**Kick-off: robotic pool floor cleaner**

We make components for pool equipment firms on our own lines, and will now build a complete corded cleaner to be sold under several badges. Its buyers own home pools up to 15 m long and want the floor, walls and waterline cleaned without a hose or a brush pole. Plan for 20,000 machines a year. Pieces that repeat around the machine should be common wherever function allows, so that tools and spares stay few.

**Cleaning**
- Work to 3 m depth, sealed to IP68.
- Climb walls and move sideways along the waterline.
- Travel at 12 m/min or more and scrub a strip at least 250 mm wide.
- Filter at least 18 m³/h and hold 1 litre of debris.
- Pass over drain covers that stand 12 mm proud.

**Handling**
- At most 450 mm long, 520 mm wide and 500 mm high, with the carrying handle upright.
- At most 9.5 kg dry, without cable.
- Survive 170 N when hauled out full of water, by the handle or by the cable.
- The owner empties the filter from above, without tools. With the machine open, a 12 mm finger must not reach the turning pump.
- Dealers replace worn parts with a screwdriver.

**Supply, already in our range**
- The poolside unit gives 24 V and 8.8 A, or twice that current for 5 s. It holds the switch and the radio.
- The floating cable is 6.5 mm thick and 18 m long, with plus, minus and data cores. It ends in a moulded M20 x 1.5 strain relief and, beyond that, a sealed M16 plug.
- Rated power is 150 W in normal cleaning.

**Environment**
- Chlorinated or salt water with sand, strong sun, and air up to 45 °C.

Materials, processes and suppliers are open.

---

## What the wall and the lift demand

On a wall, nothing holds the cleaner but its own jet. The weight in water must therefore be small, yet the machine must still sink. I aim for 5 N in water. Out of the pool the case reverses: 170 N is 17 kg, twice the dry mass, so the tub must drain and the handle's load must reach it directly.

Water at 3 m presses with 30 kPa. Every turning shaft that leaves the dry space is a possible leak, so I count shafts first.

## Layout: one dry box with the filter around it

Three motors sit in one sealed box in the middle of a wet tub. Two drive the sides, so the machine steers like a tank. The third stands upright and drives the pump. Water enters two floor nozzles, passes two fabric-lined baskets and leaves through the top.

| Choice | Alternative at the brief's limits | Why it loses |
|---|---|---|
| One gearmotor per side | One per roller | Two more motors add 1.1 kg, well over the weight of the gears they save; five shafts to seal instead of three |
| Gear trains | Toothed belts | 2.4 N m on a 24 mm pulley is a 200 N pull; the belt's preload would load wet bushes all the time |
| Axial pump | Radial impeller | 0.92 m of head at 2,800 rpm needs only about 29 mm diameter; 5.6 l/s through that is 8 m/s |
| Two lift-out baskets | Bag under the belly | The owner would have to turn the machine over |
| One dry box | Three motor cans | More cable entries to seal |

## Torque to four rollers

Each 16-tooth pinion drives two 40-tooth idlers toward the front and two toward the rear, then a 33-tooth ring on each roller. Equal trains turn both rollers the same way. Module 1.5 with wide backlash lets sand through.

| Axis | Needed | Available |
|---|---|---|
| Drive, both sides | (5 N weight + 13 N jet) x 45 mm = 0.8 N m at a friction of 1 | 1.5 N m x 33/16 x about 0.8 = 2.5 N m a side |
| Pump | 5.6 l/s x 9 kPa = 50 W | 0.3 N m at 2,800 rpm = 88 W, so 57% efficiency is needed |

At 110 rpm the 90 mm rollers turn at 53 rpm, which is 15 m/min.

The pinion's hub runs in an HDPE bush in the tub wall, and a cross pin drives it. The motor shaft and its seals therefore carry no tooth force. Rollers turn on fixed 8 mm axles. With 85 N at a roller's outer end, about 30 mm from the side cover, the axle sees at most 2.6 N m, or 51 MPa.

A rubber track runs outside the rollers, 8.5 mm above a flat floor. It grips only on steps and edges, where the foam rollers lose contact.

## Jet, floats and waterline

The grille's open area is about 2,300 mm², so 5.6 l/s leaves at 2.4 m/s and pushes back with 13 N. Holding 5 N on a wall then needs a friction of 0.38, which PVA foam should give on wet tile. Two foam floats under the deck, 0.82 litre each, set the weight in water.

The handle carries two more floats high up, which right the machine. Its pivots slide in slots on arcs of one circle, so the handle swivels 14° each way and holds the machine askew at the waterline. Rubber sleeves and small ribs hold the chosen position.

## Scrubbing between the rollers

The rollers leave a 22 mm gap in the middle, so a rocking brush spans the full 280 mm. The right pinion is geared up four times to a 440 rpm crank. Its 6.5 mm throw at 25.4 mm reach swings the brush 15° each way. The tips peak at about 290 and 490 mm/s in the two strokes, both faster than the 250 mm/s of travel.

The nozzles slide 3 mm by hand, from 17 to 14 mm above the floor. Collars on their ears stop them there, as 10 mm of travel would put them at 7 mm, too low for a 12 mm drain cover.

## Keeping the box dry

Each shaft has two lip seals with grease between them. A 3 mm O-ring is squeezed to 2.3 mm in the cover's groove. Apart from the shafts, only the cable socket passes the wall; screws end in blind bosses.

The pump motor loses about 106 − 88 = 18 W. Four gap-filler pads and the 3 mm tower wall come to about 1.4 K/W, so its case runs about 25 K above the water.

## Pieces, materials and processes

| Pieces | Material | Process and what it asks |
|---|---|---|
| Chassis, shell, skirts, covers, shoulders, lid, handle, duct, roller cores | ASA, for sun | Injection moulding; draft, even walls, side slides |
| Motor box, cover, clamps, propeller | PP-GF30, stiff with little water uptake | Injection moulding; seal bores finished by milling |
| Gears, wheels, roller bushes, supports, sliders | Acetal | Injection moulding; mating teeth in the roller trains taper opposite ways |
| Baskets, holder, nozzles | PP | Injection moulding; slides for the baskets' windows |
| Bumpers; brush combs; pinion bushes | TPU; PVC; HDPE | Injection moulding |
| Tracks | EPDM | Pressed and cured 14 mm short, so they stay tight |
| Flaps, nozzle seals, pads, filter panels | EPDM, foam, silicone, fabric | Die cutting; flat shapes |
| Roller sleeves; sliders' grip sleeves | PVA foam; EPDM | Cut from tube |
| Floats | Closed-cell foam | Pressed in a shut mould |
| Axles, brush shaft | 316 | Turned from 8 mm bar, then drilled or milled |
| Control board | FR4 | Two copper layers, varnished after test |

At 20,000 a year moulds are justified, and the four roller units share theirs. The deck rises 9° to the rear, so side covers and shoulders cannot be swapped between sides.

## Bought parts and wiring

Motors, lip seals, O-rings, socket, dowels and screws are bought. The cable's strain relief sits in a drained well in the shell, with slack behind it before the plug. Inside the box, motor leads have enough slack to be plugged in with the cover off. No cable crosses a moving joint.

## Assembly and service

1. Build and close the motor block, then fit propeller and duct.
2. Press the gear pins into the chassis; add nozzles, brush, floats and centre supports.
3. Fit shoulders, skirts and the motor block.
4. Add pinions, axles, rollers, gears and tracks, then side covers and bumpers.
5. Plug in the cable, close the shell, drop in the filter and fit lid and handle.

Raising the lid's own handle releases its hooks. A worn roller comes off after bumpers, side cover, track, wheel and lower idler; the cover's screws are driven from inside the tub, so the shell comes off first.

## Check against the brief

| Target | Verdict |
|---|---|
| 20,000 a year | Not shown yet: moulding, turning and die cutting suit it, but cycle times, cavities and assembly time must be worked out; the idlers alone come to 160,000 |
| 3 m, IP68 | To be tested |
| 12 m/min; 250 mm strip | Strip met: 280 mm. Speed open: 15 m/min needs 24 V at the motors, and the cable takes some of that |
| Walls, sideways at the waterline | To be tested; friction and cable drag decide |
| 18 m³/h | To be tested; designed for 20 |
| 1 litre of debris | Met: two baskets of about 0.6 litre |
| 12 mm drain covers | To be tested: the lowest fixed part is at 15 mm, but the soft brush is solid down to 11 mm and must give way, or else have its bristles slit to above 12 mm. Lowered nozzles stay at 17 − 3 = 14 mm, which clears the cover if the foam rollers sink less than 2 mm. The short travel may cost suction on sand; both are to be tested |
| 450 x 520 x 500 mm | Met: 390 x 470 x 454 mm |
| 9.5 kg | Met on an estimate of 8.5 kg; weigh the first machines |
| 170 N by handle or cable | To be tested; 85 N per pivot, about 80 N on each shell screw nearest the cable |
| Filter from above, no tools | Met: lid and filter lift out by hand, and the baskets unclip |
| 12 mm finger | Met: about 9 mm at the pump inlet, 6 mm above the propeller |
| Screwdriver service | Met for rollers, tracks, brush and cable. Missed for the shaft seals: they are pressed into the motor block, and pressed pinion bushes lock that in the tub. The bushes must be screwed on instead, so that dealers can exchange the whole block. The cable's M20 nut is knurled and turned by hand, as a hexagonal one would need a spanner; whether it stays tight when the cable jerks is to be tested |
| Common pieces | Met for rollers, gears, nozzles and baskets; covers, shoulders and bumpers are handed |
| Existing supply and cable | Current open: 4.4 + 2 x 1.3 + 0.1 for the controller = 7.1 A of 8.8 A at rated load, but motors wound for less than 24 V draw more for the same work. Voltage after 18 m of cable to be worked out from its cores, then tested: 1 mm² copper would lose about 4.5 V, and the motors' windings must suit what is left |
| 150 W | To be tested; the pump takes 106 W and light driving should fit in the rest |
| Sun, sand, chlorine, 45 °C | To be tested |

Weak spots that stay open:
- All three motors at their current limits draw 9.7 A, so the controller must cut back within the supply's 5 s allowance.
- Strong chlorine attacks acetal and the NBR shaft seals. I must ask the buyer for the highest dose; if they can't stand it, the seals must be FKM and all acetal pieces another plastic.
- The upright handle reaches 235 mm from the middle and the bumpers 218 mm, so a tall wall touches the handle first. Its covers need a soft rubbing strip, which isn't in the model yet.

design.py (build123d, millimetres) builds the pieces and their assembly, and ends with product, the parts list, where each made piece names the folder of its shop programs. Its other words: bodies: what moves as one, the first standing still; joins: how the copies of a body hold; joints: a tree, each at 0 in the pose drawn; after: joints that move first; holds_by: the pair that keeps a setting, or hand, or load; stops: copies that meet at the end of a range; loops: pins that close a linkage; couples: gears, screws, belts and cables; rolls: how it runs on the floor; cables: drawn only; order: each copy with the way it comes from, and how far; show: about six seconds of the product at work; comes_out: pulls right out; along: threaded on before the wire is fixed; limbs: a latch, tab or flap that bends as part of its piece; yearly: how many are made in a year; spec: the ratings, loads, sizes and flows of such a product; drives: what moves each axis. Part 1 of 3:

FILE: design.py
"""Corded pool cleaning robot. x runs across, y to the rear, z up."""

import functools
import math
from bisect import bisect
from itertools import accumulate

from build123d import *


WALL = 2.5
GAP = 0.3  # between neighbouring mouldings
DRAFT = 1
SHUT_OFF = 4  # lean of the faces where two halves of a mould touch
HALF_WIDTH = 215
NOSE_Y, TAIL_Y = -179, 181
TILT = 9  # seam, deck and handle slots rise to the rear
SEAM_Z = 169
SEAM = Plane(origin=(0, 0, SEAM_Z), x_dir=(1, 0, 0), z_dir=(0, -math.sin(math.radians(TILT)), math.cos(math.radians(TILT))))

# Thread-forming screws: pilot, clearance hole and boss for each diameter
PILOT = {2.9: 2.3, 3.5: 2.8, 4.2: 3.3}
CLEAR = {2.9: 3.4, 3.5: 4.2, 4.2: 5}
BOSS = {2.9: 6.5, 3.5: 7.5, 4.2: 8.5}

# Skin, meridian by meridian from nose to tail: seam (x, y), rim of the top (x, y), hollow of the flank, knee below the seam (x, y, z)
MERIDIANS = [
    ((0, -151), (0, -122), 0.6, (0, -215, 118)),
    ((60, -151), (30, -122), 0.6, (80, -215, 118)),
    ((117, -151), (58, -122), 0.55, (150, -211, 122)),
    ((152, -139), (78, -114), 0.4, (200, -188, 137)),
    ((173, -108), (88, -92), 0.3, (220, -160, 141)),
    ((184, -66), (95, -55), 0.25, (236, -90, 130)),
    ((191, 0), (97, 0), 0.25, (245, 0, 135)),
    ((187, 60), (95, 45), 0.25, (248, 85, 158)),
    ((175, 110), (91, 86), 0.25, (242, 152, 174)),
    ((154, 143), (81, 108), 0.3, (214, 192, 186)),
    ((115, 160), (60, 114), 0.3, (155, 212, 180)),
    ((60, 163), (30, 115), 0.3, (80, 215, 178)),
    ((0, 163), (0, 115), 0.3, (0, 215, 178)),
]
SHELL_TAIL, RIM_BLEND = 162.8, 5
DAM, DAM_T = [(100, -114, 50), (145, -105, 9), (145, 104, 9), (100, 107, 200)], 1.2  # wall that shuts the pump's suction side, along the seam
TAPE_W, TAPE_T, TAPE_SQUEEZE = 4, 3, 1  # foam tape under the dam
AIR_VENTS = [(d, (sx * x, y)) for d, x, y in ((3, 12, 110.5), (1.6, 30, -114.2)) for sx in (-1, 1)]  # at the tops of the rooms outside the dam, the front ones in the lid's seam
# Crown of the top: y, height in the middle, fall at x = 90
CROWN = [(-175, 142, 1), (-140, 172, 1), (-114, 195, 1), (-88, 218, 5), (-60, 236, 12), (-30, 251, 17), (0, 257, 18), (35, 258, 15), (70, 257, 11), (105, 253, 9), (140, 246, 8), (175, 238, 8)]

# Skirts, side covers and bumpers
SKIRT_HALF, SKIRT_Z, SKIRT_CREASE = 153, 95, 111
SKIRT_RIBS, SKIRT_RIB_PITCH = 10, 32
SKIRT_SCREWS = {-1: [(x, -134) for x in (-100, 0, 100)], 1: [(x, 144) for x in (-90, 0, 90)]}
SILL_Z, ARCH_X, ARCH_R = 23, 195, 27
SCOOP = [(-105, 108, 4), (99, 141, 14), (86, 52, 14), (18, 52, 60), (-105, 22, 4)]
SCOOP_DEPTH, COVER_GATE_Y = 8, 105
VENT_Y, VENT_Z = 148, 187
BUMPER_Y, BUMPER_TIP, BUMPER_Z0, BUMPER_Z1 = 112, 183, 21, 72
BUMPER_SEAT = 205
BUMPER_SCREWS = [(131, 58), (124, 32)]
PILLARS = [(-72, 126), (72, 126)]
PORT_X, PORT_D, PORT_Z = -128, 36, 190  # well for the cable
PORT_RIM, PORT_RIM_DEPTH, PORT_NICK_X = (19.5, 26), 0.8, -105
ANCHOR_D, ANCHOR_FLAT, CABLE_D = 20, 9.3, 6.5  # M20 x 1.5 with a flat

# Lid, its fold-up handle and the grille
LID = [(72, -114, 16), (93, -35, 260), (82, 107, 18)]
LID_THICK, SEAT_DEPTH, LEDGE = 3, 9, 5
FINGER_POCKET = [(44, -93, 12), (56, -50, 3)]
FINGER_Z = 212  # flat floor
LID_SEAT = [(54, -62, 2), (62, -25, 60), (62, 16, 2), (46.5, 16, 2), (46.5, 37.5, 12)]
GRILLE = [(46, -35, 12), (46, 37, 11.5)]
GRILLE_D, GRILLE_SPOKES, SPOKE_DEPTH = 62, 14, 6.5
GRILLE_SCREWS, GRILLE_SEAT = [(-36, 25), (36, 25)], 247
LID_VENT = (0, 40)  # lets the air out from under the lid
BAIL = [(53, -63, 3), (61.4, -25, 60), (61.4, 10, 0), (47, 10, 0), (47, -36, 13)]
BAIL_Y, BAIL_Z, BAIL_PIN = 8, 247.5, 4.4
BAIL_REST = (53, -32, 237.5)
HOOK_X, HOOK_Z, HOOK_REACH, HOOK_PLAY = 54.5, 222, 5.5, 0.5  # the lugs begin HOOK_REACH ahead of the pivot

# Handle and shoulders
PIVOT_Z, HANDLE_LEAN = 190, 25
HANDLE_FORE, HANDLE_AFT = 101, 88  # swing from upright, until the arms meet the side covers
SLOT_TRAVEL, SLOT_W, PIN_D = 47, 14.6, 14
SKEW, BOW_R = 14, 240  # the handle swivels to the slots' opposite ends, for the waterline
DETENTS, DETENT_H = (-40, -4.2, 4.2, 40), 0.3  # ribs in the slot that keep the handle straight or askew
SHOULDER_X, SHOULDER_SPLIT, SHOULDER_OUT, SLOT_FACE, RAIL_X = 150, 167, 184, 194, 181
SHOULDER_HALF, SHOULDER_R, SLOT_BOSS_R, SHOULDER_ROUND, SHOULDER_EDGE = 71, 23, 17, 14, 4.5
SHOULDER_SCREWS = [(-52, 2.5), (46, 2.5)]  # along and above the seam
EAR_X0, EAR_X1, EAR_HALF = 164, 168.2, 14
BARREL_D, SLEEVE_D, SLEEVE_L, PIN_FLOOR = 11, 15.6, 12.5, 195.5
RETAINER_X, RETAINER_HALF, RAIL_END = RAIL_X - GAP, 14, 170  # the rail is an arc about the handle's swivel
ARM_IN, ARM_OUT = 196, 222
# Handle sections from the grip to the pivot: seam (x, z), its normal's angle, thickness outside and inside, half depth, cable groove
HANDLE = [
    (72, 234, 0, 14, 14, 17, 0), (79, 234, 0, 14.3, 14.2, 17.3, 0), (85, 234, 0, 19.5, 16, 22, 0), (92, 234, 0, 25.5, 17.3, 27, 0),
    (100, 234, 1, 29, 18, 30, 0), (108, 233.5, 5, 30.5, 18, 31.1, 0), (116, 232.5, 9, 31, 17.8, 31, 1), (125, 230.5, 13, 31.5, 17.2, 30.9, 6),
    (140, 226.5, 18, 32, 16.5, 30.7, 5), (156, 220.5, 26, 32, 16, 30.4, 0), (171.5, 211.5, 36, 31.5, 16, 30.1, 0), (187.5, 197.5, 47, 31.5, 16, 29.7, 0),
    (198, 184.5, 55, 31.5, 16, 29.3, 0), (204, 175.5, 60, 32, 16, 28.9, 0), (208, 167.5, 64, 30, 15, 28, 0), (211, 160.5, 68, 20.5, 11.5, 26.8, 0),
    (213.5, 153.5, 71, 12.5, 10.5, 26.2, 0), (216, 145, 74, 11, 10.5, 26.2, 0), (219, 133, 80, 11, 10.5, 26.6, 0), (221, 115, 90, 11, 11, 27, 0),
    (219, 90, 95, 11.5, 11, 26.5, 0), (216.5, 66, 96, 11.5, 11.5, 25.5, 0), (210.3, 14, 95, 12, 12.3, 23.3, 0), (208.7, 0, 95, 12, 12, 23, 0),
]
ARM_END_R, ARM_END_DROP = 23, 22
HANDLE_SCREWS = [(168, 208), (32, 204)]  # height above the pivot, x of the head's seat
COVER_END_X = 108
WELL_D, WELL_FLOOR = 7.5, 3
ARM_CELLS, ARM_RIB_ANGLE, CHEEK_X, CHEEK_Y = 3, 40, 134, 26.5
ARCH_GATE = (104, 232)

# Running gear
AXLE_Y, AXLE_Z, AXLE_D, AXLE_END = 150, 45, 8, 202.5
TAP_DEPTH, DRILL_DEPTH = 11, 15  # M4 in the shafts' ends
AXLE_PIN_X, AXLE_PIN_D, AXLE_PIN_L, SUPPORT_HUB = 10.5, 3, 14, 12.6  # cross pin that keeps an axle from turning
RUN = 0.3  # play of wet bushes
ROLLER_D, ROLLER_X0, ROLLER_X1 = 90, 11, 140
CORE_X0, CORE_X1, CORE_D, CORE_WALL = 6.2, 149, 58.5, 2.2
SUPPORT_HALF, SUPPORT_TOP = 3, 96
SUPPORT_SCREWS = [(-9, 91), (9, 91)]
MODULE, RING_TEETH, IDLER_TEETH, PINION_TEETH = 1.5, 33, 40, 16
GEAR_X0, GEAR_X1 = 151.5, 166
WHEEL_R, WHEEL_FLANGE_R, WHEEL_X1 = 31, 35, 189.5
WHEEL_SCREW_R = 15
TRACK_X0, TRACK_W, TRACK_T, TRACK_LUG, TRACK_LUGS, LUG_BEVEL = 168, 19, 3.5, 2, 60, 2
GUIDE_R, TRACK_STRETCH = 20, 2.2
STUB_D, STUB_L, STUB_X, DOWEL_PRESS = 8, 55, 144, 0.06  # ISO 2338 dowels that the idlers run on
DRIVE_Z, IDLER_DROP = 88, 12  # pinion's height, and degrees by which the first idlers lie below it
PINION_X0, HUB_D, HUB_DRAFT, BUSH_D, BUSH_X = 134.8, 19.7, 0.7, 25, 149.8  # the pinion's hub runs in a bush in the tub's wall
DRIVE_PIN_X, DRIVE_PIN_D, DRIVE_PIN_L = 137.3, 4, 18
BRUSH_TEETH, STEP_MODULE, STEP_TEETH, CRANK_TEETH = 12, 1, 36, 12  # four strokes of the brush to a turn of the pinion
BRUSH_GEAR_X, STEP_X, CRANK_X, CRANK_WAY = 158.8, 166.6, 174.5, -45
THROW, CRANK_PIN_D, CRANK_DISC_D, SPINDLE_D, SPINDLE_L = 6.5, 6, 21, 6, 32
BRUSH_Z, BRUSH_END, COMB_L, BRISTLE_PITCH, BRISTLE_Z = 31, 187.5, 140, 2.5, 0
COMB_SCREWS = (-45, 45)
LEVER_X, LEVER_T = 177.5, 4

# Chassis
TUB_X, TUB_Y, TUB_R, FLOOR_Z, TUB_WALL, TUB_DRAFT = 144, 100.5, 7, 22, 3, 0.8
DECK_TOP = -3.2
DECK = [(143, -148, 45), (180, -75, 120), (188, 0, 300), (181, 85, 120), (146, 158, 50)]
SHELL_SCREWS = [(sx * 144.8, sy * 111) for sx in (-1, 1) for sy in (-1, 1)]
TUNNEL_Y, TUNNEL_Z = 14, 41
NOZZLE_Y, NOZZLE_L, NOZZLE_W, NOZZLE_POST = 65, 108, 23, 63
NOZZLE_Z0, NOZZLE_Z1, NOZZLE_TRAVEL = 17, 59, 3  # lowered, the nozzles still clear a 12 mm drain cover
COLLAR_Z, FLOOR_BOSS_Z = 42, 36
GUSSETS, GUSSET_X, STRINGER_Z, STRINGER_X = (-48, -24, 0, 24, 48), 180, 114, 165  # carry the handle's pull from the deck into the tub
DRAIN_X, DRAIN_D = -105, 44
TRIM_HALF, TRIM_Y = 138, 104  # 1.6 litres of foam bring the weight in water down to 5 N, which the jet's 13 N holds on a wall

# Motor block
BOX_X, BOX_Y, BOX_R, BOX_WALL, BOX_SPLIT, BOX_TOP, BOX_FLANGE = 121, 34.5, 10, 3, 56, 114, 11.5
BOX_SCREWS = [(sx * x, sy * y) for x, y in ((30, 42), (90, 42), (128, 27.5)) for sx in (-1, 1) for sy in (-1, 1)]
BOX_FEET = [(sx * 134.5, sy * 38) for sx in (-1, 1) for sy in (-1, 1)]
COVER_Z, CORD_D, CORD_GAP = 47, 3, 2.3
TOWER_HALF, TOWER_TOP, PUMP_BOSS_Z, PUMP_SHAFT_END = 33.7, 183, 196, 218
MOTOR_FACE, MOTOR_L, MOTOR_SQUARE, MOTOR_FLANGE, MOTOR_PILOT, GEARBOX_R, CAN_R, SHAFT_END = 117, 85, 42, 8, 3, 19.5, 18.5, 141.3
CLAMP_X, CLAMP_L, CLAMP_Y, CLAMP_Z, MOTOR_REST_X = 97, 24, 26, 86, 52
PUMP_SQUARE, PUMP_HOLES, PUMP_PILOT_D, PUMP_PILOT, PUMP_FLANGE, PUMP_L = 57, 47.14, 38.1, 1.6, 5, 95  # NEMA 23
PAD_W, PAD_L, PAD_T, PAD_Z = 36, 56, 2.5, 144  # lead the pump motor's heat into the tower's wet walls
SHAFT_D, SEAT_D, SEAT_MOULDED, SHAFT_SEAL_W, NOSE_X = 8, 22, 21.3, 6, 134.3  # one H8 bore for two 8 x 22 x 6 shaft seals
SLINGER_D, SLINGER_BORE, SLINGER_T = 26, 7.4, 1.5
SOCKET_AT, SOCKET_Z, SOCKET_D, SOCKET_FLAT, TURRET_D, PLUG_TOP = (-80, 10), 128, 16, 7.4, 40, 42  # M16 x 1.5 with a flat
PROP_D, PROP_Z, PROP_H, PROP_PITCH, PROP_SEAT = 64, 206, 17, 70, 6  # 20 m3/h against 9 kPa at 2800 rpm
DUCT_D, DUCT_Z0, DUCT_Z1, DUCT_FEET = 67, 204, 232, 43
GUARD_Z, GUARD_RINGS, GUARD_VANES = 227, 4, 6
CAGE_Z, CAGE_BARS = 190, (22, 67, 82)  # bars round the duct's inlet, at these angles in each quarter
SUPPLY_VOLTS, SUPPLY_AMPS = 24, 8.8
BOARD_L, BOARD_W, BOARD_R, BOARD_T, BOARD_Z = 150, 52, 3, 1.6, 57
BOARD_HOLES = [(sx * x, sy * 21) for x in (70, 27) for sx in (-1, 1) for sy in (-1, 1)]
PLUGS = {"supply": (-10, 15), "pump": (12, 15), "pump speed": (38, 21.6), "left": (-11, -17), "right": (11, -17)}

# Filter
BASKET_X, BASKET_Y, BASKET_HALF, BASKET_Z1, BASKET_WALL = 64, 67, 26, 188, 2
BASKET_DRAFT, BASKET_TAPER = 0.7, 2.6  # the long sides taper, which leaves the water a way along the tub's walls
KEY_L, KEY_H = 8, 3
SEAL_T, SQUEEZE, SEAL_RIM, SEAL_GRIP = 6, 1.7, 6, 1.2
BASKET_Z0 = COLLAR_Z + SEAL_T - SQUEEZE
CHIMNEY_Z, FLAP_T = 62, 1.5
FLAP_SCREWS = [(-36, 80), (36, 80)]
WINDOW_Z0, WINDOW_Z1, END_WINDOW_Z1, WINDOW_X, CORNER_POST = 68, 180, 168, 55, 8.5
PANEL_T, PANEL_LAP = 1, 3.5
HOLDER_GRIP_Z = 204


def tan(angle):
    return math.tan(math.radians(angle))


def polar(r, angle, centre=(0, 0)):
    return centre[0] + r * math.cos(math.radians(angle)), centre[1] + r * math.sin(math.radians(angle))


def bearing_of(a, b):
    return math.degrees(math.atan2(b[1] - a[1], b[0] - a[0]))


def seam_z(y, above=0):
    return SEAM_Z + y * tan(TILT) + above / math.cos(math.radians(TILT))


def on_seam(along, above):
    """y and z of a point that is measured along and above the seam."""
    p = SEAM.from_local_coords((0, along, above))
    return p.Y, p.Z


def both(half):
    """An outline that is symmetric about x = 0, from its right half."""
    return [*half, *((-x, y, r) for x, y, r in reversed(half))]


def oblong(hx, hy, r, x=0, y=0):
    return [(x + hx, y - hy, r), (x + hx, y + hy, r), (x - hx, y + hy, r), (x - hx, y - hy, r)]


def outline(corners, inset=0):
    """A closed wire through corners (x, y, radius), moved in by inset."""
    points = [Vector(x, y) for x, y, _ in corners]
    hand = math.copysign(1, sum(a.cross(b).Z for a, b in zip(points, points[1:] + points[:1])))
    turns = []
    for k, p in enumerate(points):
        u, v = (p - points[k - 1]).normalized(), (points[(k + 1) % len(points)] - p).normalized()
        inward = Vector(-u.Y - v.Y, u.X + v.X).normalized() * hand
        half = math.radians(u.get_angle(v)) / 2
        convex = math.copysign(1, u.cross(v).Z * hand)
        p, r = p + inward * (inset / math.cos(half)), max(corners[k][2] - convex * inset, 0.3) if corners[k][2] else 0
        turns.append((p - u * r * math.tan(half), p + inward * convex * r * (1 / math.cos(half) - 1), p + v * r * math.tan(half), r))
    edges = []
    for (a, m, b, r), following in zip(turns, turns[1:] + turns[:1]):
        if r:
            edges.append(Edge.make_three_point_arc(a, m, b))
        if (following[0] - b).length > 1e-4:
            edges.append(Edge.make_line(b, following[0]))
    return Wire(edges)


def stack(corners, levels, at=Plane.XY):
    """A solid through one outline at levels (height, inset)."""
    return Solid.make_loft([at.offset(z).location * outline(corners, inset) for z, inset in levels], ruled=True)


def prism(corners, z0, z1, draft=0, inset=0, at=Plane.XY):
    """An outline, true at z0, that narrows toward z1 by the draft."""
    if draft:
        return stack(corners, [(z0, inset), (z1, inset + abs(z1 - z0) * tan(draft))], at)
    return Solid.extrude(Face(at.offset(z0).location * outline(corners, inset)), at.z_dir * (z1 - z0))


def peg(d, spot, z0, z1, draft=0, at=Plane.XY):
    """A round boss or hole, d across at z0, that narrows toward z1 by the draft."""
    base = Plane(origin=at.from_local_coords((*spot, z0)), x_dir=at.x_dir, z_dir=at.z_dir * (z1 - z0))
    if draft:
        return Solid.make_cone(d / 2, d / 2 - abs(z1 - z0) * tan(draft), abs(z1 - z0), base)
    return Solid.make_cylinder(d / 2, abs(z1 - z0), base)


def brick(x0, x1, y0, y1, z0, z1, at=Plane.XY):
    corner = at.from_local_coords((min(x0, x1), min(y0, y1), min(z0, z1)))
    return Solid.make_box(abs(x1 - x0), abs(y1 - y0), abs(z1 - z0), Plane(origin=corner, x_dir=at.x_dir, z_dir=at.z_dir))


def rib(x0, x1, y0, y1, z0, z1, draft=0.5, at=Plane.XY):
    """A rib with its root at z0."""
    return prism([(x0, y0, 0), (x1, y0, 0), (x1, y1, 0), (x0, y1, 0)], z0, z1, draft, at=at)


def turned(profile):
    """A solid of revolution about z through (radius, z) or (radius, z, fillet)."""
    return Solid.revolve(Face(Plane.XZ.location * outline([(*p, 0)[:3] for p in profile])), 360, Axis.Z)


def flatted(d, across, z0, z1):
    """A bore with a flat toward +y, true at z0, that widens toward z1 for its core pin."""
    return peg(d, (0, 0), z0, z1, -0.52) & rib(-d, d, -d, across - d / 2, z0, z1, -0.52)


def lead_in(d, spot, mouth, depth, at=Plane.XY):
    """A chamfer at the mouth of a hole."""
    return peg(d + 2 * abs(depth), spot, mouth, mouth + depth * 1.2, 45, at)


def pilot(d, spot, mouth, end, at=Plane.XY):
    """The hole for a thread-forming screw, true where the thread grips, with draft for its core pin."""
    return peg(PILOT[d] + 0.1, spot, mouth, end, 0.52, at)


def under_seam(above=0):
    return brick(-400, 400, -400, 400, above - 400, above, SEAM)


def between(rows, keys, at):
    """The row at a key, on curves that pass through the rows and never overshoot them."""
    rates = [[(v - u) / (q - p) for u, v in zip(a, b)] for a, b, p, q in zip(rows, rows[1:], keys, keys[1:])]
    slopes = [rates[0], *([2 * p * q / (p + q) if p * q > 0 else 0 for p, q in zip(a, b)] for a, b in zip(rates, rates[1:])), rates[-1]]
    k = min(max(bisect(keys, at) - 1, 0), len(rows) - 2)
    h = keys[k + 1] - keys[k]
    t = (at - keys[k]) / h
    return [(1 + 2 * t) * (1 - t) ** 2 * a + t * (1 - t) ** 2 * h * p + t * t * (3 - 2 * t) * b + t * t * (t - 1) * h * q for a, b, p, q in zip(rows[k], rows[k + 1], slopes[k], slopes[k + 1])]


def hull(meridians, wall, foot, head):
    """A smooth solid through the meridians of its right half (points from foot to head), a wall further in; its ends lie in two planes."""
    meridians = [*meridians, *([Vector(-p.X, p.Y, p.Z) for p in m] for m in meridians[-2:0:-1])]
    rings, last = [], len(meridians[0]) - 1
    for k in range(last + 1):
        ring = []
        for i, m in enumerate(meridians):
            up = (m[min(k + 1, last)] - m[max(k - 1, 0)]).normalized()
            round_about = (meridians[(i + 1) % len(meridians)][k] - m[k]).normalized() + (m[k] - meridians[i - 1][k]).normalized()
            p = m[k] - round_about.cross(up).normalized() * wall
            if k in (0, last):
                end = head if k else foot
                p += up * ((end.origin - p).dot(end.z_dir) / up.dot(end.z_dir))
            ring.append(p)
        rings.append(Wire([Edge.make_spline(ring, periodic=True, parameters=list(range(len(ring) + 1)))]))
    return Solid.make_loft(rings)


def gear(teeth, z0, z1, module=MODULE, draft=0.55):
    """Involute teeth at 20 degrees with wide backlash for sand; one tooth points along +x. They taper toward z1 for the mould, and mates taper opposite ways, so that their flanks bear all along."""
    pitch, wires = module * teeth / 2, []
    base = pitch * math.cos(math.radians(20))
    for z, thin in ((z0, 0), (z1, abs(z1 - z0) * tan(draft))):
        def half(r):
            angle = math.acos(min(base / r, 1))
            return math.degrees(math.pi / 2 / teeth - (0.06 + thin * 1.1) / pitch + tan(20) - math.radians(20) - math.tan(angle) + angle)
        root, tip = pitch - 1.25 * module - thin, pitch + module - thin
        radii = [root + (tip - root) * k / 5 for k in range(6)]
        edges = []
        for a in (360 * k / teeth for k in range(teeth)):
            rise, fall = [(*polar(r, a - half(r)), z) for r in radii], [(*polar(r, a + half(r)), z) for r in reversed(radii)]
            edges += [Edge.make_spline(rise), Edge.make_line(rise[-1], fall[0]), Edge.make_spline(fall), Edge.make_line(fall[-1], (*polar(root, a + 360 / teeth - half(root)), z))]
        wires.append(Wire(edges))
    return Solid.make_loft(wires, ruled=True)


def meshed(phase, teeth, centre, mate_teeth, mate):
    """The turn of a gear that meshes with one turned by phase."""
    way = bearing_of(centre, mate)
    return way + 180 - (phase - way) * teeth / mate_teeth + 180 / mate_teeth


# Gear centres (y, z) of the rear train; the front train is its mirror image
MESH_PLAY = 0.15
PINION_AT, RING_AT = (0, DRIVE_Z), (AXLE_Y, AXLE_Z)
UPPER_AT = polar(MODULE * (PINION_TEETH + IDLER_TEETH) / 2 + MESH_PLAY, -IDLER_DROP, PINION_AT)
_a, _b, _c = MODULE * IDLER_TEETH + MESH_PLAY, MODULE * (IDLER_TEETH + RING_TEETH) / 2 + MESH_PLAY, math.dist(UPPER_AT, RING_AT)
LOWER_AT = polar(_a, bearing_of(UPPER_AT, RING_AT) - math.degrees(math.acos((_a**2 + _c**2 - _b**2) / (2 * _a * _c))), UPPER_AT)
BRUSH_AT = (0, BRUSH_Z)
BRUSH_GEAR_AT = polar(MODULE * (PINION_TEETH + BRUSH_TEETH) / 2 + MESH_PLAY, -90, PINION_AT)
CRANK_AT = polar(STEP_MODULE * (STEP_TEETH + CRANK_TEETH) / 2 + MESH_PLAY, CRANK_WAY, BRUSH_GEAR_AT)
LEVER_WAY, CRANK_REACH = bearing_of(BRUSH_AT, CRANK_AT), math.dist(BRUSH_AT, CRANK_AT)
BRUSH_GEAR_TURN = meshed(0, PINION_TEETH, PINION_AT, BRUSH_TEETH, BRUSH_GEAR_AT)
CRANK_TURN = meshed(BRUSH_GEAR_TURN, STEP_TEETH, BRUSH_GEAR_AT, CRANK_TEETH, CRANK_AT)
SLOT_H = (PIVOT_Z - SEAM_Z) * math.cos(math.radians(TILT))
SLOT_U = (PIVOT_Z - SEAM_Z) * math.sin(math.radians(TILT))
SIDE = Plane.YZ  # sketches (y, z), extruded toward +x
ALONG_SEAM = Plane(origin=SEAM.origin, x_dir=SEAM.y_dir, z_dir=(1, 0, 0))  # sketches (along, above), extruded toward +x
FRONT = Plane.XZ  # sketches (x, z), extruded toward -y
ENDS = (-1, 1)


def tub_x(z):
    return TUB_X + (z - FLOOR_Z) * tan(TUB_DRAFT)


def tub_y(z):
    return TUB_Y + (z - FLOOR_Z) * tan(TUB_DRAFT)


def crown_z(x, y):
    _, top, fall = between(CROWN, [row[0] for row in CROWN], y)
    return top - fall * (x / 90) ** 2


def crown(drop=0):
    """All that lies under the top's crown."""
    return Pos(0, 0, -drop) * crown_body()


@functools.cache
def crown_body():
    wires = []
    for y in range(CROWN[0][0], CROWN[-1][0] + 1, 35):
        edge, top = crown_z(210, y), crown_z(0, y)
        arc = Edge.make_bezier((-210, y, edge), (0, y, 2 * top - edge), (210, y, edge))
        wires.append(Wire([arc, *Wire.make_polygon([(210, y, edge), (210, y, 100), (-210, y, 100), (-210, y, edge)], close=False).edges()]))
    return Solid.make_loft(wires)


@functools.cache
def dome(wall=0):
    """The hollow flanks between the seam and the top."""
    foot, head = SEAM.offset(-4), Plane(origin=(0, 0, 252), z_dir=(0, -0.3, 1))
    meridians = []
    for seam, rim, hollow, _ in MERIDIANS:
        z0, z1 = seam_z(seam[1]), crown_z(*rim)
        t0, t1 = -4 / (z1 - seam_z(rim[1])), (252 + 0.3 * rim[1] - z0) / (z1 - z0)
        steps = [t0 + (t1 - t0) * k / 5 for k in range(6)]
        meridians.append([Vector(*(a + (b - a) * (t + hollow * t * (1 - t)) for a, b in zip(seam, rim)), z0 + (z1 - z0) * t) for t in steps])
    return hull(meridians, wall, foot, head)


def roof(above, fall):
    """All under a plane parallel to the seam, whose wings fall outward so that side cores draw."""
    drop = 100 * tan(fall)
    corners = [(240, -300, 0), (240, above - drop, 0), (TUB_X - 4, above, 0)]
    return prism(both(corners), -260, 260, at=Plane(origin=SEAM.origin, x_dir=(1, 0, 0), z_dir=-SEAM.y_dir))


@functools.cache
def lower_body(wall=0):
    """The pillow below the seam, with flat flanks and ends."""
    meridians = []
    for (x, y), _, _, (kx, ky, kz) in MERIDIANS:
        seam, knee, foot = Vector(x, y, seam_z(y)), Vector(kx, ky, kz), Vector(kx * 1.005, ky * 1.005, 10)
        meridians.append([seam * (1 - t) ** 2 + knee * 2 * t * (1 - t) + foot * t * t for t in (1, 0.79, 0.58, 0.37, 0.16, -0.06)])
    pillow = hull(meridians, wall, Plane.XY.offset(10), SEAM.offset(2.5))
    plan = both([(SKIRT_HALF - 10, NOSE_Y - 1, 0), (HALF_WIDTH, NOSE_Y + 0.5, 9), (HALF_WIDTH, TAIL_Y - 0.5, 12), (SKIRT_HALF - 10, TAIL_Y + 1, 0)])
    facet = both([(SKIRT_HALF + 12, NOSE_Y - 0.2, 200), (260, NOSE_Y + 17, 0), (260, 260, 0)])
    lean = [(0, wall - SKIRT_CREASE * tan(9)), (220, wall + (220 - SKIRT_CREASE) * tan(9))]
    return pillow & prism(plan, 0, 220, 0.55, wall - 0.4) & stack(facet, lean)


def deck_opening():
    """The opening inside the flanges of skirts and side covers."""
    half = [(110, -126, 20), (155, -121, 8), (168, -90, 10), (170, -75, 0), (SHOULDER_OUT + 1, -74, 0), (SHOULDER_OUT + 1, 70, 0), (174, 70.8, 0), (166, 110, 40), (125, 136, 30)]
    return prism(both(half), 120, 215)


def wheel_arch():
    corners = [(ARCH_X + 0.5, -20, 0), (ARCH_X - 0.5, SKIRT_Z - 0.8, ARCH_R), (SKIRT_HALF - 10, SKIRT_Z, 0)]
    return prism(both(corners), -260, 260, at=FRONT)


def bumper_outline(end):
    corners = [(BUMPER_Y, BUMPER_Z0, 3), (BUMPER_TIP, BUMPER_Z0, 30), (BUMPER_TIP, BUMPER_Z1 - 2, 3), (BUMPER_Y + 4, BUMPER_Z1, 20)]
    return [(end * y, z, r) for y, z, r in corners]


def corner_notch(end):
    corners = [(BUMPER_Y - 1, 0, 0), (220, 0, 0), (220, BUMPER_Z1 - 3, 0), (BUMPER_Y + 4, BUMPER_Z1, 20)]
    return [(end * y, z, r) for y, z, r in corners]


@functools.cache
def side_body(wall=0):
    """The right flank with its scoop and the two seats for the bumpers."""
    sill = [(-240, SILL_Z, 0), (-BUMPER_Y, SILL_Z, 0), (0, SILL_Z + 7, 700), (BUMPER_Y, SILL_Z, 0), (240, SILL_Z, 0), (240, 240, 0), (-240, 240, 0)]
    body = lower_body(wall) & roof(-wall, 0.6) & prism(sill, SKIRT_HALF - 8, 230, DRAFT, wall - 1, SIDE)
    slant = Plane(origin=(HALF_WIDTH - SCOOP_DEPTH / 2 - wall, 0, 0), x_dir=(-SCOOP_DEPTH / 180, 1, 0), z_dir=(1, SCOOP_DEPTH / 180, 0))
    scoop = stack(SCOOP, [(0, 9 - wall / 3), (2, 3 - wall / 3), (14, -13 - wall / 3)], slant) & prism(oblong(100, 90, 0, 6, 100), 190, 240, at=SIDE)
    return body.cut(scoop, *(prism(corner_notch(end), BUMPER_SEAT - wall, 230, -DRAFT, -GAP - wall, SIDE) for end in ENDS))


def corner_relief(end):
    """What the bumper's own front and bottom walls take from the side cover."""
    return prism(corner_notch(end), 180, 230, inset=-0.1, at=SIDE) - prism([(end * y, z, r) for y, z, r in [(90, SILL_Z + 2.5, 0), (172, SILL_Z + 2.5, 24), (172, 90, 0), (90, 90, 0)]], 170, 240, at=SIDE)


def skirt_span(end):
    return prism(oblong(SKIRT_HALF, 70, 0, 0, end * 180), SKIRT_Z, 220, 0.55)


@functools.cache
def shell_body(wall=0):
    """The top shell with the lid's rebate and the well for the cable."""
    body = dome(wall) & crown(1.2 * wall)
    rebate = prism(both(LID), 170, 270, inset=-0.4 - wall) - crown(LID_THICK + 0.05 + 1.2 * wall)
    return body.cut(rebate, peg(PORT_D - 1 + 2 * wall, (PORT_X, 0), PORT_Z - wall, 245, -DRAFT))


def rim_blend():
    """What rounds the edge between the flanks and the top: an arc that follows it from nose to tail on each side."""
    flank, top = (body.faces().filter_by(GeomType.BSPLINE).sort_by(SortBy.AREA)[-1] for body in (dome(), crown()))
    rim = next(edge for edge in (dome() & crown()).edges() if edge.is_closed and edge.center().Z > PORT_Z + 30)
    sections = []
    for k in range(33):
        p = rim @ (k / 64)
        a, b = flank.normal_at(p), top.normal_at(p)
        if k in (0, 32):
            p, a, b = Vector(0, p.Y, p.Z), Vector(0, a.Y, a.Z), Vector(0, b.Y, b.Z)
        along, up = a.cross(b).normalized(), (a + b).normalized()
        low, high = p - along.cross(a) * RIM_BLEND + a * 0.3, p + along.cross(b) * RIM_BLEND + b * 0.3
        arc = Edge.make_three_point_arc(low, p - up * RIM_BLEND * tan(a.get_angle(b) / 4), high)
        sections.append(Wire([arc, *Wire.make_polygon([high, p + up * 4, low], close=False).edges()]))
    half = Solid.make_loft(sections)
    return [half, half.mirror(Plane.YZ)]


def port_recess():
    """A shallow rim round the cable's well, and the nick above it."""
    marks = [prism(oblong(hx, hy, hx - 0.1, x), PORT_Z, 245, -0.55) for x, (hx, hy) in ((PORT_X, PORT_RIM), (PORT_NICK_X, (1.2, 3)))]
    return [mark - Pos(0, 0, -PORT_RIM_DEPTH) * dome() for mark in marks]


def dam():
    """Hangs from the top shell and stands on foam tape all round the tub, so that the pump draws through the filter alone."""
    foot, high = SEAM.offset(DECK_TOP + TAPE_T - TAPE_SQUEEZE).location, 90
    outer, inner = (Solid.make_loft([Pos(0, 0, z) * foot * outline(both(DAM), side * (DAM_T / 2 + z * tan(0.55))) for z in (0, high)], ruled=True) for side in ENDS)
    return (outer - inner) & shell_body(WALL / 2)


def shoulder_notches():
    return [prism(oblong(40, SHOULDER_HALF + 1.6, 11, sx * (SHOULDER_X + 39.5), -2), 140, 240) for sx in ENDS]


@functools.cache
def lid_body(wall=0):
    """The lid's top with the finger pocket and the seat for handle and grille."""
    seat = prism(both(LID_SEAT), 215, 275, -DRAFT, 0.4 - wall) - crown(SEAT_DEPTH + 1.2 * wall)
    return (crown(1.2 * wall) & brick(-110, 110, -130, 130, 150, 280)).cut(seat).cut(prism(both(FINGER_POCKET), FINGER_Z - wall, 270, -3, -wall))


def shoulder_outline(foot):
    lean, top = tan(TILT), SLOT_H + SHOULDER_R
    corners = [(SLOT_U + sx * SHOULDER_HALF + (h - SLOT_H) * lean, h, r) for sx, h, r in ((1, foot, 0), (1, top, SHOULDER_R), (-1, top, SHOULDER_R), (-1, foot, 0))]
    return [(*on_seam(u, h), r) for u, h, r in corners]


def stadium(r):
    """An outline at r round the handle slot's middle line."""
    return [(*on_seam(u, h), r - 0.01) for u, h, _ in oblong(SLOT_TRAVEL + r, r, 0, SLOT_U, SLOT_H)]


def shoulder_half(x1, edge, wall=0):
    """Half of a shoulder from its seam to x1, with rounded edges on all sides but the foot, where its room is open."""
    way = math.copysign(1, x1 - SHOULDER_SPLIT)
    body = prism(shoulder_outline(DECK_TOP - 3 * wall), SHOULDER_SPLIT - way * wall, x1 - way * wall, DRAFT, wall, SIDE)
    rim = body.faces().sort_by(Axis.X)[-1 if way > 0 else 0].edges()
    return body.fillet(edge - wall, rim.sort_by(Axis(SEAM.origin, SEAM.z_dir))[1:])


def drum(r, x=0):
    """A cylinder about the axis that the handle swivels on, or beside it."""
    return Solid.make_cylinder(r, 200, Plane(origin=SEAM.from_local_coords((x, SLOT_U, -80)), x_dir=(-1, 0, 0), z_dir=SEAM.z_dir))


def slot_boss(wall=0):
    """The raised rim round the slot; its face is bowed along the slot."""
    return prism(stadium(SLOT_BOSS_R), SHOULDER_OUT - 4, SLOT_FACE + 2, 8, wall - 0.5, SIDE) & drum(BOW_R - wall, SLOT_FACE - BOW_R)


@functools.cache
def handle_rows(wall=0):
    """Handle sections, closest at the grip, with the arm's round end."""
    x, _, angle, out, inside, _, _ = HANDLE[-1]
    rows = [(*r[:3], r[3] - wall, r[4] - wall, r[5] - wall, r[6]) for r in HANDLE]
    if wall:  # the steep faces at both ends of a pod keep their wall
        rows = [(r[0] + wall * (k < 5) * (1 - k / 5), *r[1:3], r[3] - wall * 0.7 * (k in (14, 15)), *r[4:]) for k, r in enumerate(rows)]
    r = ARM_END_R - wall
    for a in (15, 30, 45, 60, 72, 82):
        drop, slim = (ARM_END_DROP - wall) * math.sin(math.radians(a)), 1 - 0.4 * (a / 82) ** 3
        rows.append((x - drop * tan(angle - 90), -drop, angle - (angle - 90) * (a / 82) ** 2, (out - wall) * slim, (inside - wall) * slim, r * math.cos(math.radians(a)), 0))
    keys = [0, *accumulate(math.hypot(math.dist(a[:2], b[:2]), max(abs(b[3] - a[3]), abs(b[5] - a[5]))) for a, b in zip(rows, rows[1:]))]
    return [between(rows, keys, keys[-1] * (k / 71) ** 1.25) for k in range(72)]


def handle_section(x, z, angle, out, inside, half, groove):
    def at(w, n):
        return x + n * math.sin(math.radians(angle)), w, z + n * math.cos(math.radians(angle))
    outer = [(0, out - groove), (0.35 * half, out - groove - 0.02 * half), (0.86 * half, 0.99 * out + 0.35 * groove), (0.95 * half, 0.85 * out + 0.35 * groove), (half, 0)]
    inner = [(half, 0), (0.965 * half, -0.85 * inside), (0.95 * half, -0.95 * inside), (0.94 * half, -0.96 * inside), (0.85 * half, 0.03 * half - inside), (0, -inside)]
    quarters = [outer, inner, [(-w, n) for w, n in reversed(inner)], [(-w, n) for w, n in reversed(outer)]]
    return Wire([Edge.make_bezier(*(at(*p) for p in q)) for q in quarters])


@functools.cache
def handle_body(wall=0):
    """The right half of the handle about its pivot: grip, float pod and arm."""
    rows = handle_rows(wall)
    first = rows[0]
    taper = first[0] * tan(0.6) * bool(wall)
    middle = (0, *first[1:3], first[3] - taper, first[4] - taper, first[5] - taper, 0)
    grip = Solid.make_loft([handle_section(*middle), handle_section(*first)], ruled=True)
    return grip + Solid.make_loft([handle_section(*row) for row in rows])


def cover_zone(shift=0):
    """The side of the handle's seam that the turquoise cover takes."""
    path = [(x + shift * math.sin(math.radians(a)), 0, z + shift * math.cos(math.radians(a))) for x, z, a, *_ in HANDLE[6:]]
    path.append((path[-1][0] - 30 * tan(5), 0, -30))
    top, knee = (COVER_END_X + 2.5 + shift, 0, 280), (COVER_END_X - 1 + shift, 0, path[0][2] + 10)
    edges = [Edge.make_line(top, knee), Edge.make_bezier(knee, (knee[0] - 0.6, 0, path[0][2] + 1.6), path[0]), Edge.make_spline(path)]
    edges += Wire.make_polygon([path[-1], (270, 0, -30), (270, 0, 280), top], close=False).edges()
    return Pos(0, -50, 0) * Solid.extrude(Face(Wire(edges)), (0, 100, 0))


# ---------------------------------------------------------------- body


def shell_seat(y):
    return seam_z(y) - 1.5


def panel_hole(d, flat, top):
    """A hole through a wall, with a flat toward +y that keeps a threaded body from turning."""
    return peg(d + 0.3, (0, 0), top - 4, top + 1) & brick(-d, d, -d, flat + 0.15, top - 4, top + 1)


def make_top_shell():
    with BuildPart() as part:
        add(shell_body())
        for cut in (*rim_blend(), *port_recess()):
            add(cut, mode=Mode.SUBTRACT)
        add(shell_body(WALL), mode=Mode.SUBTRACT)
        add(under_seam(), mode=Mode.SUBTRACT)
        add(prism(both(LID), 170, 270, inset=LEDGE), mode=Mode.SUBTRACT)
        add(shoulder_notches(), mode=Mode.SUBTRACT)
        add(dam())
        add(brick(-7, 7, SHELL_TAIL - 4.5, SHELL_TAIL, 190, seam_z(SHELL_TAIL) + 1.8) - under_seam())  # land for the gate
        add([Pos(PORT_X, 0) * panel_hole(ANCHOR_D, ANCHOR_FLAT, PORT_Z), peg(2.5, (PORT_X - 15.8, 0), PORT_Z - 5, PORT_Z + 1)], mode=Mode.SUBTRACT)  # for the anchor, and to drain the well
        add([peg(d, spot, crown_z(*spot) - 8, crown_z(*spot) + 3, -0.55) for d, spot in AIR_VENTS], mode=Mode.SUBTRACT)
        for x, y in SHELL_SCREWS:
            add(peg(BOSS[4.2] - 0.5, (x, y), shell_seat(y), shell_seat(y) + 34, -0.6) & dome(WALL / 2))
            add([pilot(4.2, (x, y), shell_seat(y), shell_seat(y) + 10.5), pilot(4.2, (x, y), shell_seat(y), shell_seat(y) + 30) & dome(WALL)], mode=Mode.SUBTRACT)
    return part.part


def make_dam_tape():
    with BuildPart() as part:
        add(prism(both(DAM), DECK_TOP, DECK_TOP + TAPE_T, inset=1 - TAPE_W, at=SEAM))
        add(prism(both(DAM), DECK_TOP - 1, DECK_TOP + TAPE_T + 1, inset=1, at=SEAM), mode=Mode.SUBTRACT)
    return part.part


def skirt_seat(y):
    return seam_z(y) - 4.2


def skirt_body(end, wall=0):
    return lower_body(wall) & under_seam(-GAP / 3 - wall)


def make_skirt(end):
    face = TAIL_Y if end > 0 else NOSE_Y
    with BuildPart() as part:
        add(skirt_body(end) & skirt_span(end))
        for k in range(SKIRT_RIBS):
            add(turned([(0, SKIRT_Z), (2, SKIRT_Z), (1.8, SKIRT_CREASE - 2, 1.6), (0, SKIRT_CREASE - 2)]).moved(Pos((k - (SKIRT_RIBS - 1) / 2) * SKIRT_RIB_PITCH * 0.99, face - end * 0.3)))
        add(skirt_body(end, WALL), mode=Mode.SUBTRACT)
        add(deck_opening(), mode=Mode.SUBTRACT)
        for x, y in SKIRT_SCREWS[end]:
            add(peg(10, (x, y), skirt_seat(y), seam_z(y) - 1.2))
            add([peg(8, (x, y), skirt_seat(y) + 3, seam_z(y) + 3), peg(CLEAR[3.5], (x, y), skirt_seat(y) - 1, seam_z(y))], mode=Mode.SUBTRACT)
    return part.part


def make_front_skirt():
    return make_skirt(-1)


def make_rear_skirt():
    return make_skirt(1)


def cover_inboard():
    return prism([(SKIRT_HALF + GAP, SKIRT_Z, 0), (SKIRT_HALF + GAP - 125 * tan(0.55), 220, 0), (0, 220, 0), (0, SKIRT_Z - 10, 0), (SKIRT_HALF + GAP, SKIRT_Z - 10, 0)], -260, 260, at=FRONT)


def cover_vent():
    return prism(oblong(7, 1.8, 1.7, VENT_Y, VENT_Z), SKIRT_HALF + 2, 200, -DRAFT, at=SIDE)


def cover_fittings():
    """Pillars and sockets inside the right side cover, and their holes."""
    retaining = (0, DRIVE_Z + 3.5)  # shuts the pinion in
    pillars = [peg(9, retaining, GEAR_X1 + 0.4, HALF_WIDTH, -0.55, SIDE)]
    holes = [peg(5.4, retaining, GEAR_X1, HALF_WIDTH, 0.55, SIDE) & side_body(WALL)]
    for y, z in PILLARS:
        pillars.append(peg(9.6, (y, z), tub_x(z) + 1, HALF_WIDTH, -0.55, SIDE))
        holes += [peg(6, (y, z), 140, 187, 0.55, SIDE), lead_in(PILOT[4.2], (y, z), 187, 0.85, SIDE), pilot(4.2, (y, z), 187, HALF_WIDTH, SIDE) & side_body(WALL)]
    for end in ENDS:
        for (y, z), x in ((UPPER_AT, WHEEL_X1 - 0.5), (LOWER_AT, GEAR_X1 + 0.2)):
            mouth = STUB_D + 0.25 + 2 * (STUB_X + STUB_L - x) * tan(0.55)
            pillars.append(peg(mouth + 4.6, (end * y, z), x, HALF_WIDTH, -0.55, SIDE))
            holes += [peg(mouth, (end * y, z), x, HALF_WIDTH, 0.55, SIDE) & side_body(WALL), lead_in(mouth, (end * y, z), x, 1.2, SIDE)]
        axle = (end * AXLE_Y, AXLE_Z)
        pillars.append(peg(14.6, axle, ARCH_X + 1, HALF_WIDTH, -DRAFT, SIDE))
        holes += [peg(AXLE_D + 0.2, axle, ARCH_X, AXLE_END, at=SIDE), lead_in(AXLE_D + 0.2, axle, ARCH_X + 1, 2, SIDE), peg(4.6, axle, AXLE_END, 210, at=SIDE)]
        for y, z in BUMPER_SCREWS:
            pillars.append(peg(BOSS[2.9], (end * y, z), ARCH_X + 1, HALF_WIDTH, -DRAFT, SIDE))
            holes.append(pilot(2.9, (end * y, z), ARCH_X, 210, SIDE))
    return pillars, holes


@functools.cache
def make_right_cover():
    pillars, holes = cover_fittings()
    with BuildPart() as part:
        add(side_body())
        add(side_body(WALL), mode=Mode.SUBTRACT)
        add([cover_inboard(), wheel_arch()], mode=Mode.SUBTRACT)
        add([deck_opening(), cover_vent(), *(corner_relief(end) for end in ENDS)], mode=Mode.SUBTRACT)
        add([pillar & side_body(WALL / 2) for pillar in pillars])
        add(brick(ARCH_X + 0.15, ARCH_X + 3, COVER_GATE_Y - 4, COVER_GATE_Y + 4, SILL_Z - 0.2, SILL_Z + 1.5))  # land for the gate
        add(holes, mode=Mode.SUBTRACT)
    return part.part


def mirrored(piece):
    with BuildPart() as part:
        add(piece)
        mirror(about=Plane.YZ, mode=Mode.REPLACE)
    return part.part


def make_left_cover():
    return mirrored(make_right_cover())


def bumper_body(wall=0):
    """The rear right bumper, which rounds the body's corner."""
    wires = []
    for a in range(0, 91, 18):  # across the rounded corner
        x = ARCH_X - 1 + (HALF_WIDTH + 1.5 - ARCH_X - wall) * math.sin(math.radians(a * 0.95))
        fall = 1 - math.cos(math.radians(a * 0.95))
        (y0, z0, r0), (y1, _, r1), (_, z1, r2), (y2, z2, r3) = bumper_outline(1)
        tip, low = y1 - 27 * fall**1.6 - a / 180, z0 + 4 * fall**3 + a / 180
        wires.append(SIDE.offset(x).location * outline([(y0, low, r0 + wall), (tip, low, r1 - 8 * fall), (tip, z1, r2 + wall), (y2, z2, r3 - 3 * fall)], wall + (x - ARCH_X) * tan(DRAFT)))
    return Solid.make_loft(wires)


def bumper_clearance():
    """Where the side cover's seat lies behind the bumper."""
    return prism([(100, SILL_Z + 2, 0), (173, SILL_Z + 2, 24), (173, BUMPER_Z1 + 8, 0), (100, BUMPER_Z1 + 8, 0)], 180, BUMPER_SEAT, at=SIDE)


@functools.cache
def make_rear_bumper():
    bead = Edge.make_spline([(ARCH_X - 3, 183, 66.4), (204, 181.5, 66.4), (212, 173, 66.6), (215.3, 155, 67), (215.3, 138, 67.6), (214.6, 124, 64), (213, 118.5, 53), (211, 117.5, 40)])
    with BuildPart() as part:
        add(bumper_body())
        add(Solid.sweep(Face(Wire.make_circle(3, Plane(origin=bead @ 0, z_dir=bead % 0))), bead))
        add(rib(156, 159, 56, 66, 212, 217, 3, SIDE))  # gusset under the bead
        add(bumper_body(WALL), mode=Mode.SUBTRACT)
        add([bumper_clearance(), brick(180, ARCH_X, 90, 200, 0, 90)], mode=Mode.SUBTRACT)
        for spot in BUMPER_SCREWS:
            add(peg(9.6, spot, BUMPER_SEAT, HALF_WIDTH - 1, -DRAFT, SIDE))
            add([peg(6, spot, BUMPER_SEAT + 2, 225, -DRAFT, SIDE), peg(CLEAR[2.9], spot, 200, 210, at=SIDE)], mode=Mode.SUBTRACT)
    return part.part


def make_front_bumper():
    with BuildPart() as part:
        add(make_rear_bumper())
        mirror(about=Plane.XZ, mode=Mode.REPLACE)
    return part.part


# ---------------------------------------------------------------- lid


def hook_slots():
    return [brick(sx * (HOOK_X - 2), sx * (HOOK_X + 2), BAIL_Y - 34, BAIL_Y + 3, 225, 246) for sx in ENDS]


def make_lid():
    with BuildPart() as part:
        add(lid_body() & prism(both(LID), 170, 270))
        add(lid_body(WALL), mode=Mode.SUBTRACT)
        add(peg(DUCT_D + 2 * WALL, (0, 0), DUCT_Z1, 255, -0.55) & crown(SEAT_DEPTH + 1.5))  # outlet collar
        for x, y in GRILLE_SCREWS:
            add(peg(BOSS[2.9], (x, y), GRILLE_SEAT - 10, GRILLE_SEAT))
            add([peg(10.4, (x, y), GRILLE_SEAT, 260), pilot(2.9, (x, y), GRILLE_SEAT, GRILLE_SEAT - 8.5)], mode=Mode.SUBTRACT)
        for sx in ENDS:  # cradles and rests for the handle
            add(brick(sx * 42.5, sx * 46, BAIL_Y - 5, BAIL_Y + 5, BAIL_Z - 5.5, BAIL_Z + 1.5))
            add(prism(oblong(BAIL_PIN / 2 + 0.15, 8, BAIL_PIN / 2 + 0.1, BAIL_Y, BAIL_Z + 8 - BAIL_PIN / 2 - 0.1), sx * 41, sx * 47, at=SIDE), mode=Mode.SUBTRACT)
            add(peg(5, (sx * BAIL_REST[0], BAIL_REST[1]), BAIL_REST[2] - 3, BAIL_REST[2]))
        for end, root in zip(ENDS, (FINGER_Z - 1, 257)):  # crosses that press the filter onto its seals
            add([rib(-a, a, end * NOZZLE_Y - b, end * NOZZLE_Y + b, root, HOLDER_GRIP_Z) & crown(1.5) for a, b in ((8, 1.1), (1.1, 8))])
        add([peg(DUCT_D, (0, 0), DUCT_Z1 - 1, 260, -0.55), peg(1.8, LID_VENT, 250, 260, -SHUT_OFF), *hook_slots()], mode=Mode.SUBTRACT)
    return part.part


def hook_throat(x0, x1):
    """A ramp draws the lid down, and the nose behind it bears ahead of the pivot, so that the filter's seals hold the catch shut."""
    nose, back = HOOK_Z - HOOK_PLAY, -HOOK_REACH - 0.8
    corners = [(6, nose - 2.7), (2.5, nose - 2.7), (-2.6, nose), (-3.6, nose), (back, nose - 0.6), (back, HOOK_Z + 9), (3, HOOK_Z + 16), (6, HOOK_Z + 16)]
    return prism([(BAIL_Y + y, z, 0) for y, z in corners], x0, x1, at=SIDE)


def hook(sx):
    """A plate that fills its slot in the lid when the handle lies flat."""
    corners = [(-32, 255, 0), (-32, HOOK_Z + 12, 1), (-20, HOOK_Z + 9, 3), (-15, HOOK_Z - 5.5, 2), (1.3, HOOK_Z - 5.5, 0), (1.7, 255, 0)]
    plate = prism([(BAIL_Y + y, z, r) for y, z, r in corners], sx * (HOOK_X - 2), sx * (HOOK_X + 2), at=SIDE)
    taper = rib(sx * (HOOK_X - 1.7), sx * (HOOK_X + 1.7), BAIL_Y - 40, BAIL_Y + 10, 256, HOOK_Z - 7, 0.55)
    return (plate & taper & crown(2)) - hook_throat(sx * (HOOK_X - 3), sx * (HOOK_X + 3))


def make_lid_handle():
    with BuildPart() as part:
        add(crown() & prism(both(BAIL), 215, 270, 0.55, -0.3))
        add(crown(4), mode=Mode.SUBTRACT)
        for sx in ENDS:
            add(peg(BAIL_PIN, (BAIL_Y, BAIL_Z), sx * 42, sx * 50, at=SIDE))
            add(hook(sx))
            add(peg(4, (sx * BAIL_REST[0], BAIL_REST[1]), BAIL_REST[2], BAIL_REST[2] + 5))
    return part.part

def make_grille():
    with BuildPart() as part:
        add(prism(both(GRILLE), 225, 270) - crown(LID_THICK))
        add(peg(DUCT_D - 1.2, (0, 0), 225, 270, -DRAFT) - crown(SEAT_DEPTH + 2))  # a spigot in the lid's collar keeps the whole jet in the grille
        add(peg(GRILLE_D + 2, (0, 0), 225, 270, DRAFT) & crown(SPOKE_DEPTH), mode=Mode.SUBTRACT)
        add(peg(10, (0, 0), 240, 254, DRAFT), mode=Mode.SUBTRACT)
        add([peg(9.7, spot, GRILLE_SEAT, 260, -DRAFT) for spot in GRILLE_SCREWS])
        add(grille_openings(), mode=Mode.SUBTRACT)
        add(crown(), mode=Mode.INTERSECT)
        for spot in GRILLE_SCREWS:
            add([peg(6, spot, GRILLE_SEAT + 2, 262, -DRAFT), peg(CLEAR[2.9], spot, GRILLE_SEAT - 1, 260)], mode=Mode.SUBTRACT)
    return part.part


def grille_openings():
    half = 180 / GRILLE_SPOKES
    wedge = prism([(7.5, -0.8, 0), (GRILLE_D / 2 - 0.4, -GRILLE_D / 2 * tan(half) + 1, 1.5), (GRILLE_D / 2 - 0.4, GRILLE_D / 2 * tan(half) - 1, 1.5), (7.5, 0.8, 0)], 240, 262, -0.55)
    return [Rot(0, 0, 2 * half * k) * wedge for k in range(GRILLE_SPOKES)]


# ---------------------------------------------------------------- shoulders and handle


def shoulder_spots():
    return [on_seam(SLOT_U + u, h) for u, h in SHOULDER_SCREWS]


@functools.cache
def make_right_inner_shoulder():
    with BuildPart() as part:
        add(shoulder_half(SHOULDER_X, SHOULDER_ROUND))
        add(shoulder_half(SHOULDER_X, SHOULDER_ROUND, WALL), mode=Mode.SUBTRACT)
        for spot in shoulder_spots():
            add(peg(9, spot, EAR_X0, SHOULDER_X + 1.8, -DRAFT, SIDE))
            add(peg(CLEAR[4.2], spot, EAR_X0 + 1, SHOULDER_X - 1, 0.55, SIDE), mode=Mode.SUBTRACT)
        back = rib(SLOT_U - 20, SLOT_U + 20, SLOT_H - 0.9, SLOT_H + 0.9, SHOULDER_X + 1.8, RETAINER_X - 4, 0.52, ALONG_SEAM)  # backs the retainer while its screw is driven
        add(back & peg(40, (SLOT_U, SLOT_H), SHOULDER_X, RETAINER_X - 3, 32, ALONG_SEAM))
    return part.part


def detents():
    d = 2.4
    return [peg(d, (SLOT_U + u, SLOT_H + way * (SLOT_W / 2 - 0.1 + d / 2 - DETENT_H)), RAIL_END - 1, SLOT_FACE + 3, 0.55, ALONG_SEAM) for u in DETENTS for way in ENDS]


@functools.cache
def make_right_outer_shoulder():
    with BuildPart() as part:
        add([shoulder_half(SHOULDER_OUT, SHOULDER_EDGE), slot_boss()])
        add([shoulder_half(SHOULDER_OUT, SHOULDER_EDGE, WALL), slot_boss(WALL)], mode=Mode.SUBTRACT)
        add((prism(stadium(SLOT_W / 2 + 3), RAIL_END, SLOT_FACE + 2, -0.55, at=SIDE) & drum(BOW_R - WALL / 2, SLOT_FACE - BOW_R)) - drum(RAIL_X))  # rail for the retainer
        add(prism(stadium(SLOT_W / 2), RAIL_END, SLOT_FACE + 2, -0.55, 0.1, SIDE).cut(*detents()), mode=Mode.SUBTRACT)
        for spot in shoulder_spots():
            add([peg(BOSS[4.2], spot, EAR_X1, SHOULDER_OUT - 1, -DRAFT, SIDE), peg(BOSS[4.2], spot, EAR_X1, SLOT_FACE, -DRAFT, SIDE) & slot_boss(WALL / 2)])
            add(pilot(4.2, spot, EAR_X1, SHOULDER_OUT - WALL, SIDE), mode=Mode.SUBTRACT)
    return part.part


def make_left_inner_shoulder():
    return mirrored(make_right_inner_shoulder())


def make_left_outer_shoulder():
    return mirrored(make_right_outer_shoulder())


def well_pin(z, seat):
    return peg(CLEAR[3.5] - 0.1, (0, z), seat + WELL_FLOOR, 180, 0.55, SIDE)


def arm_ribs(root, tip, mate):
    """Crossed ribs between an arm's two screws, which keep its open halves from twisting, clear of the other half's bosses."""
    (top, _), (foot, _) = HANDLE_SCREWS
    blade = rib(-1, 40, -1, 1, root, tip, 0.52, SIDE)
    rising, falling = (ARM_RIB_ANGLE, 180 - ARM_RIB_ANGLE), (-ARM_RIB_ANGLE, ARM_RIB_ANGLE - 180)
    ribs = [Pos(0, 0, foot + (top - foot) * (k + up) / ARM_CELLS) * Rot(a, 0, 0) * blade for k in range(ARM_CELLS) for up, angles in enumerate((rising, falling)) for a in angles]
    return ribs[0].fuse(*ribs[1:]).cut(*(peg(mate, (0, z), seat + WELL_FLOOR, 2 * tip - root, -0.55, SIDE) for z, seat in HANDLE_SCREWS))


def arch_half(drilled):
    cheeks = [rib(way * CHEEK_Y, way * 40, 200, 270, 80, CHEEK_X, 0.55, SIDE) for way in ENDS]  # thicker walls where the closed grip opens into the channel
    with BuildPart() as part:
        add((handle_body() - handle_body(WALL).cut(*cheeks).cut(arm_ribs(185, 225, BOSS[3.5] + 1)) - cover_zone(-GAP / 2)).fix())
        add(peg(PIN_D + 6, (0, 0), ARM_IN, 208.7, DRAFT, SIDE))
        add(peg(PIN_D + 0.2, (0, 0), ARM_IN - 1, 210, at=SIDE), mode=Mode.SUBTRACT)
        for z, seat in HANDLE_SCREWS:
            add(peg(WELL_D + 3.5, (0, z), seat + WELL_FLOOR, 175, -0.55, SIDE) & handle_body(WALL / 2))
            add(well_pin(z, seat), mode=Mode.SUBTRACT)
            if drilled:  # countersunk, not flat, seat
                r, sink = WELL_D / 2, (WELL_D - CLEAR[3.5]) / 2
                well = turned([(0, 170), (r, 170), (r, seat), (r - sink, seat + sink), (r - sink, seat + 4), (0, seat + 4)])
                add(Pos(0, 0, z) * Rot(0, 90, 0) * well, mode=Mode.SUBTRACT)
    return part.part


def make_handle_arch(drilled=True):
    with BuildPart() as part:
        add(arch_half(drilled))
        mirror(about=Plane.YZ)
        add(peg(4.4, ARCH_GATE, 1.4 - HANDLE[5][5], -HANDLE[5][5] - 0.3, at=FRONT))  # land for the gate
    return part.part


def make_handle_cover():
    with BuildPart() as part:
        add(handle_body())
        add(handle_body(WALL) - arm_ribs(242, 200, WELL_D + 5), mode=Mode.SUBTRACT)
        add(cover_zone(GAP / 2), mode=Mode.INTERSECT)
        add(peg(PIN_D + 6, (0, 0), 208.7, ARM_OUT, -DRAFT, SIDE))
        add(peg(PIN_D + 0.4, (0, 0), 208, ARM_OUT + 1, 0.55, SIDE), mode=Mode.SUBTRACT)
        for z, seat in HANDLE_SCREWS:
            add(peg(BOSS[3.5] - 0.5, (0, z), seat + WELL_FLOOR, 240, -0.6, SIDE) & handle_body(WALL / 2))
            add([pilot(3.5, (0, z), seat + WELL_FLOOR, seat + 17.3, SIDE), pilot(3.5, (0, z), seat + WELL_FLOOR, 240, SIDE) & handle_body(WALL)], mode=Mode.SUBTRACT)
    return part.part


def make_float():
    """Closed-cell foam that fills a pod."""
    rows = [between(HANDLE[8:13], range(5), k * 2 / 3) for k in range(7)]
    with BuildPart() as part:
        add(Solid.make_loft([handle_section(*r[:3], r[3] - WALL - 1, r[4] - WALL + 0.2, r[5] - WALL - 0.6, r[6]) for r in rows]))
    return part.part


def section_of(profile):
    """A half section (radius, z) for revolving about z."""
    with BuildSketch(Plane.XZ) as sketch:
        add(Face(outline([(*p, 0)[:3] for p in profile])))
    return sketch.sketch


def revolved(profile):
    with BuildPart() as part:
        revolve(section_of(profile), axis=Axis.Z)
    return part.part


def make_pivot_pin():
    r, bore, spigot = PIN_D / 2, 4.3, BARREL_D / 2 - 0.05
    return revolved([(spigot, PIN_FLOOR - 2), (r - 0.5, PIN_FLOOR - 2), (r, PIN_FLOOR - 1.5), (r, ARM_OUT), (9.5, ARM_OUT), (9.5, ARM_OUT + 1.7), (10.5, ARM_OUT + 1.7), (10.5, ARM_OUT + 2.7), (9.7, ARM_OUT + 4),
                     (bore + 0.4, ARM_OUT + 4), (bore + 0.1, PIN_FLOOR + 3), (CLEAR[4.2] / 2, PIN_FLOOR + 3), (CLEAR[4.2] / 2, PIN_FLOOR), (spigot, PIN_FLOOR)])
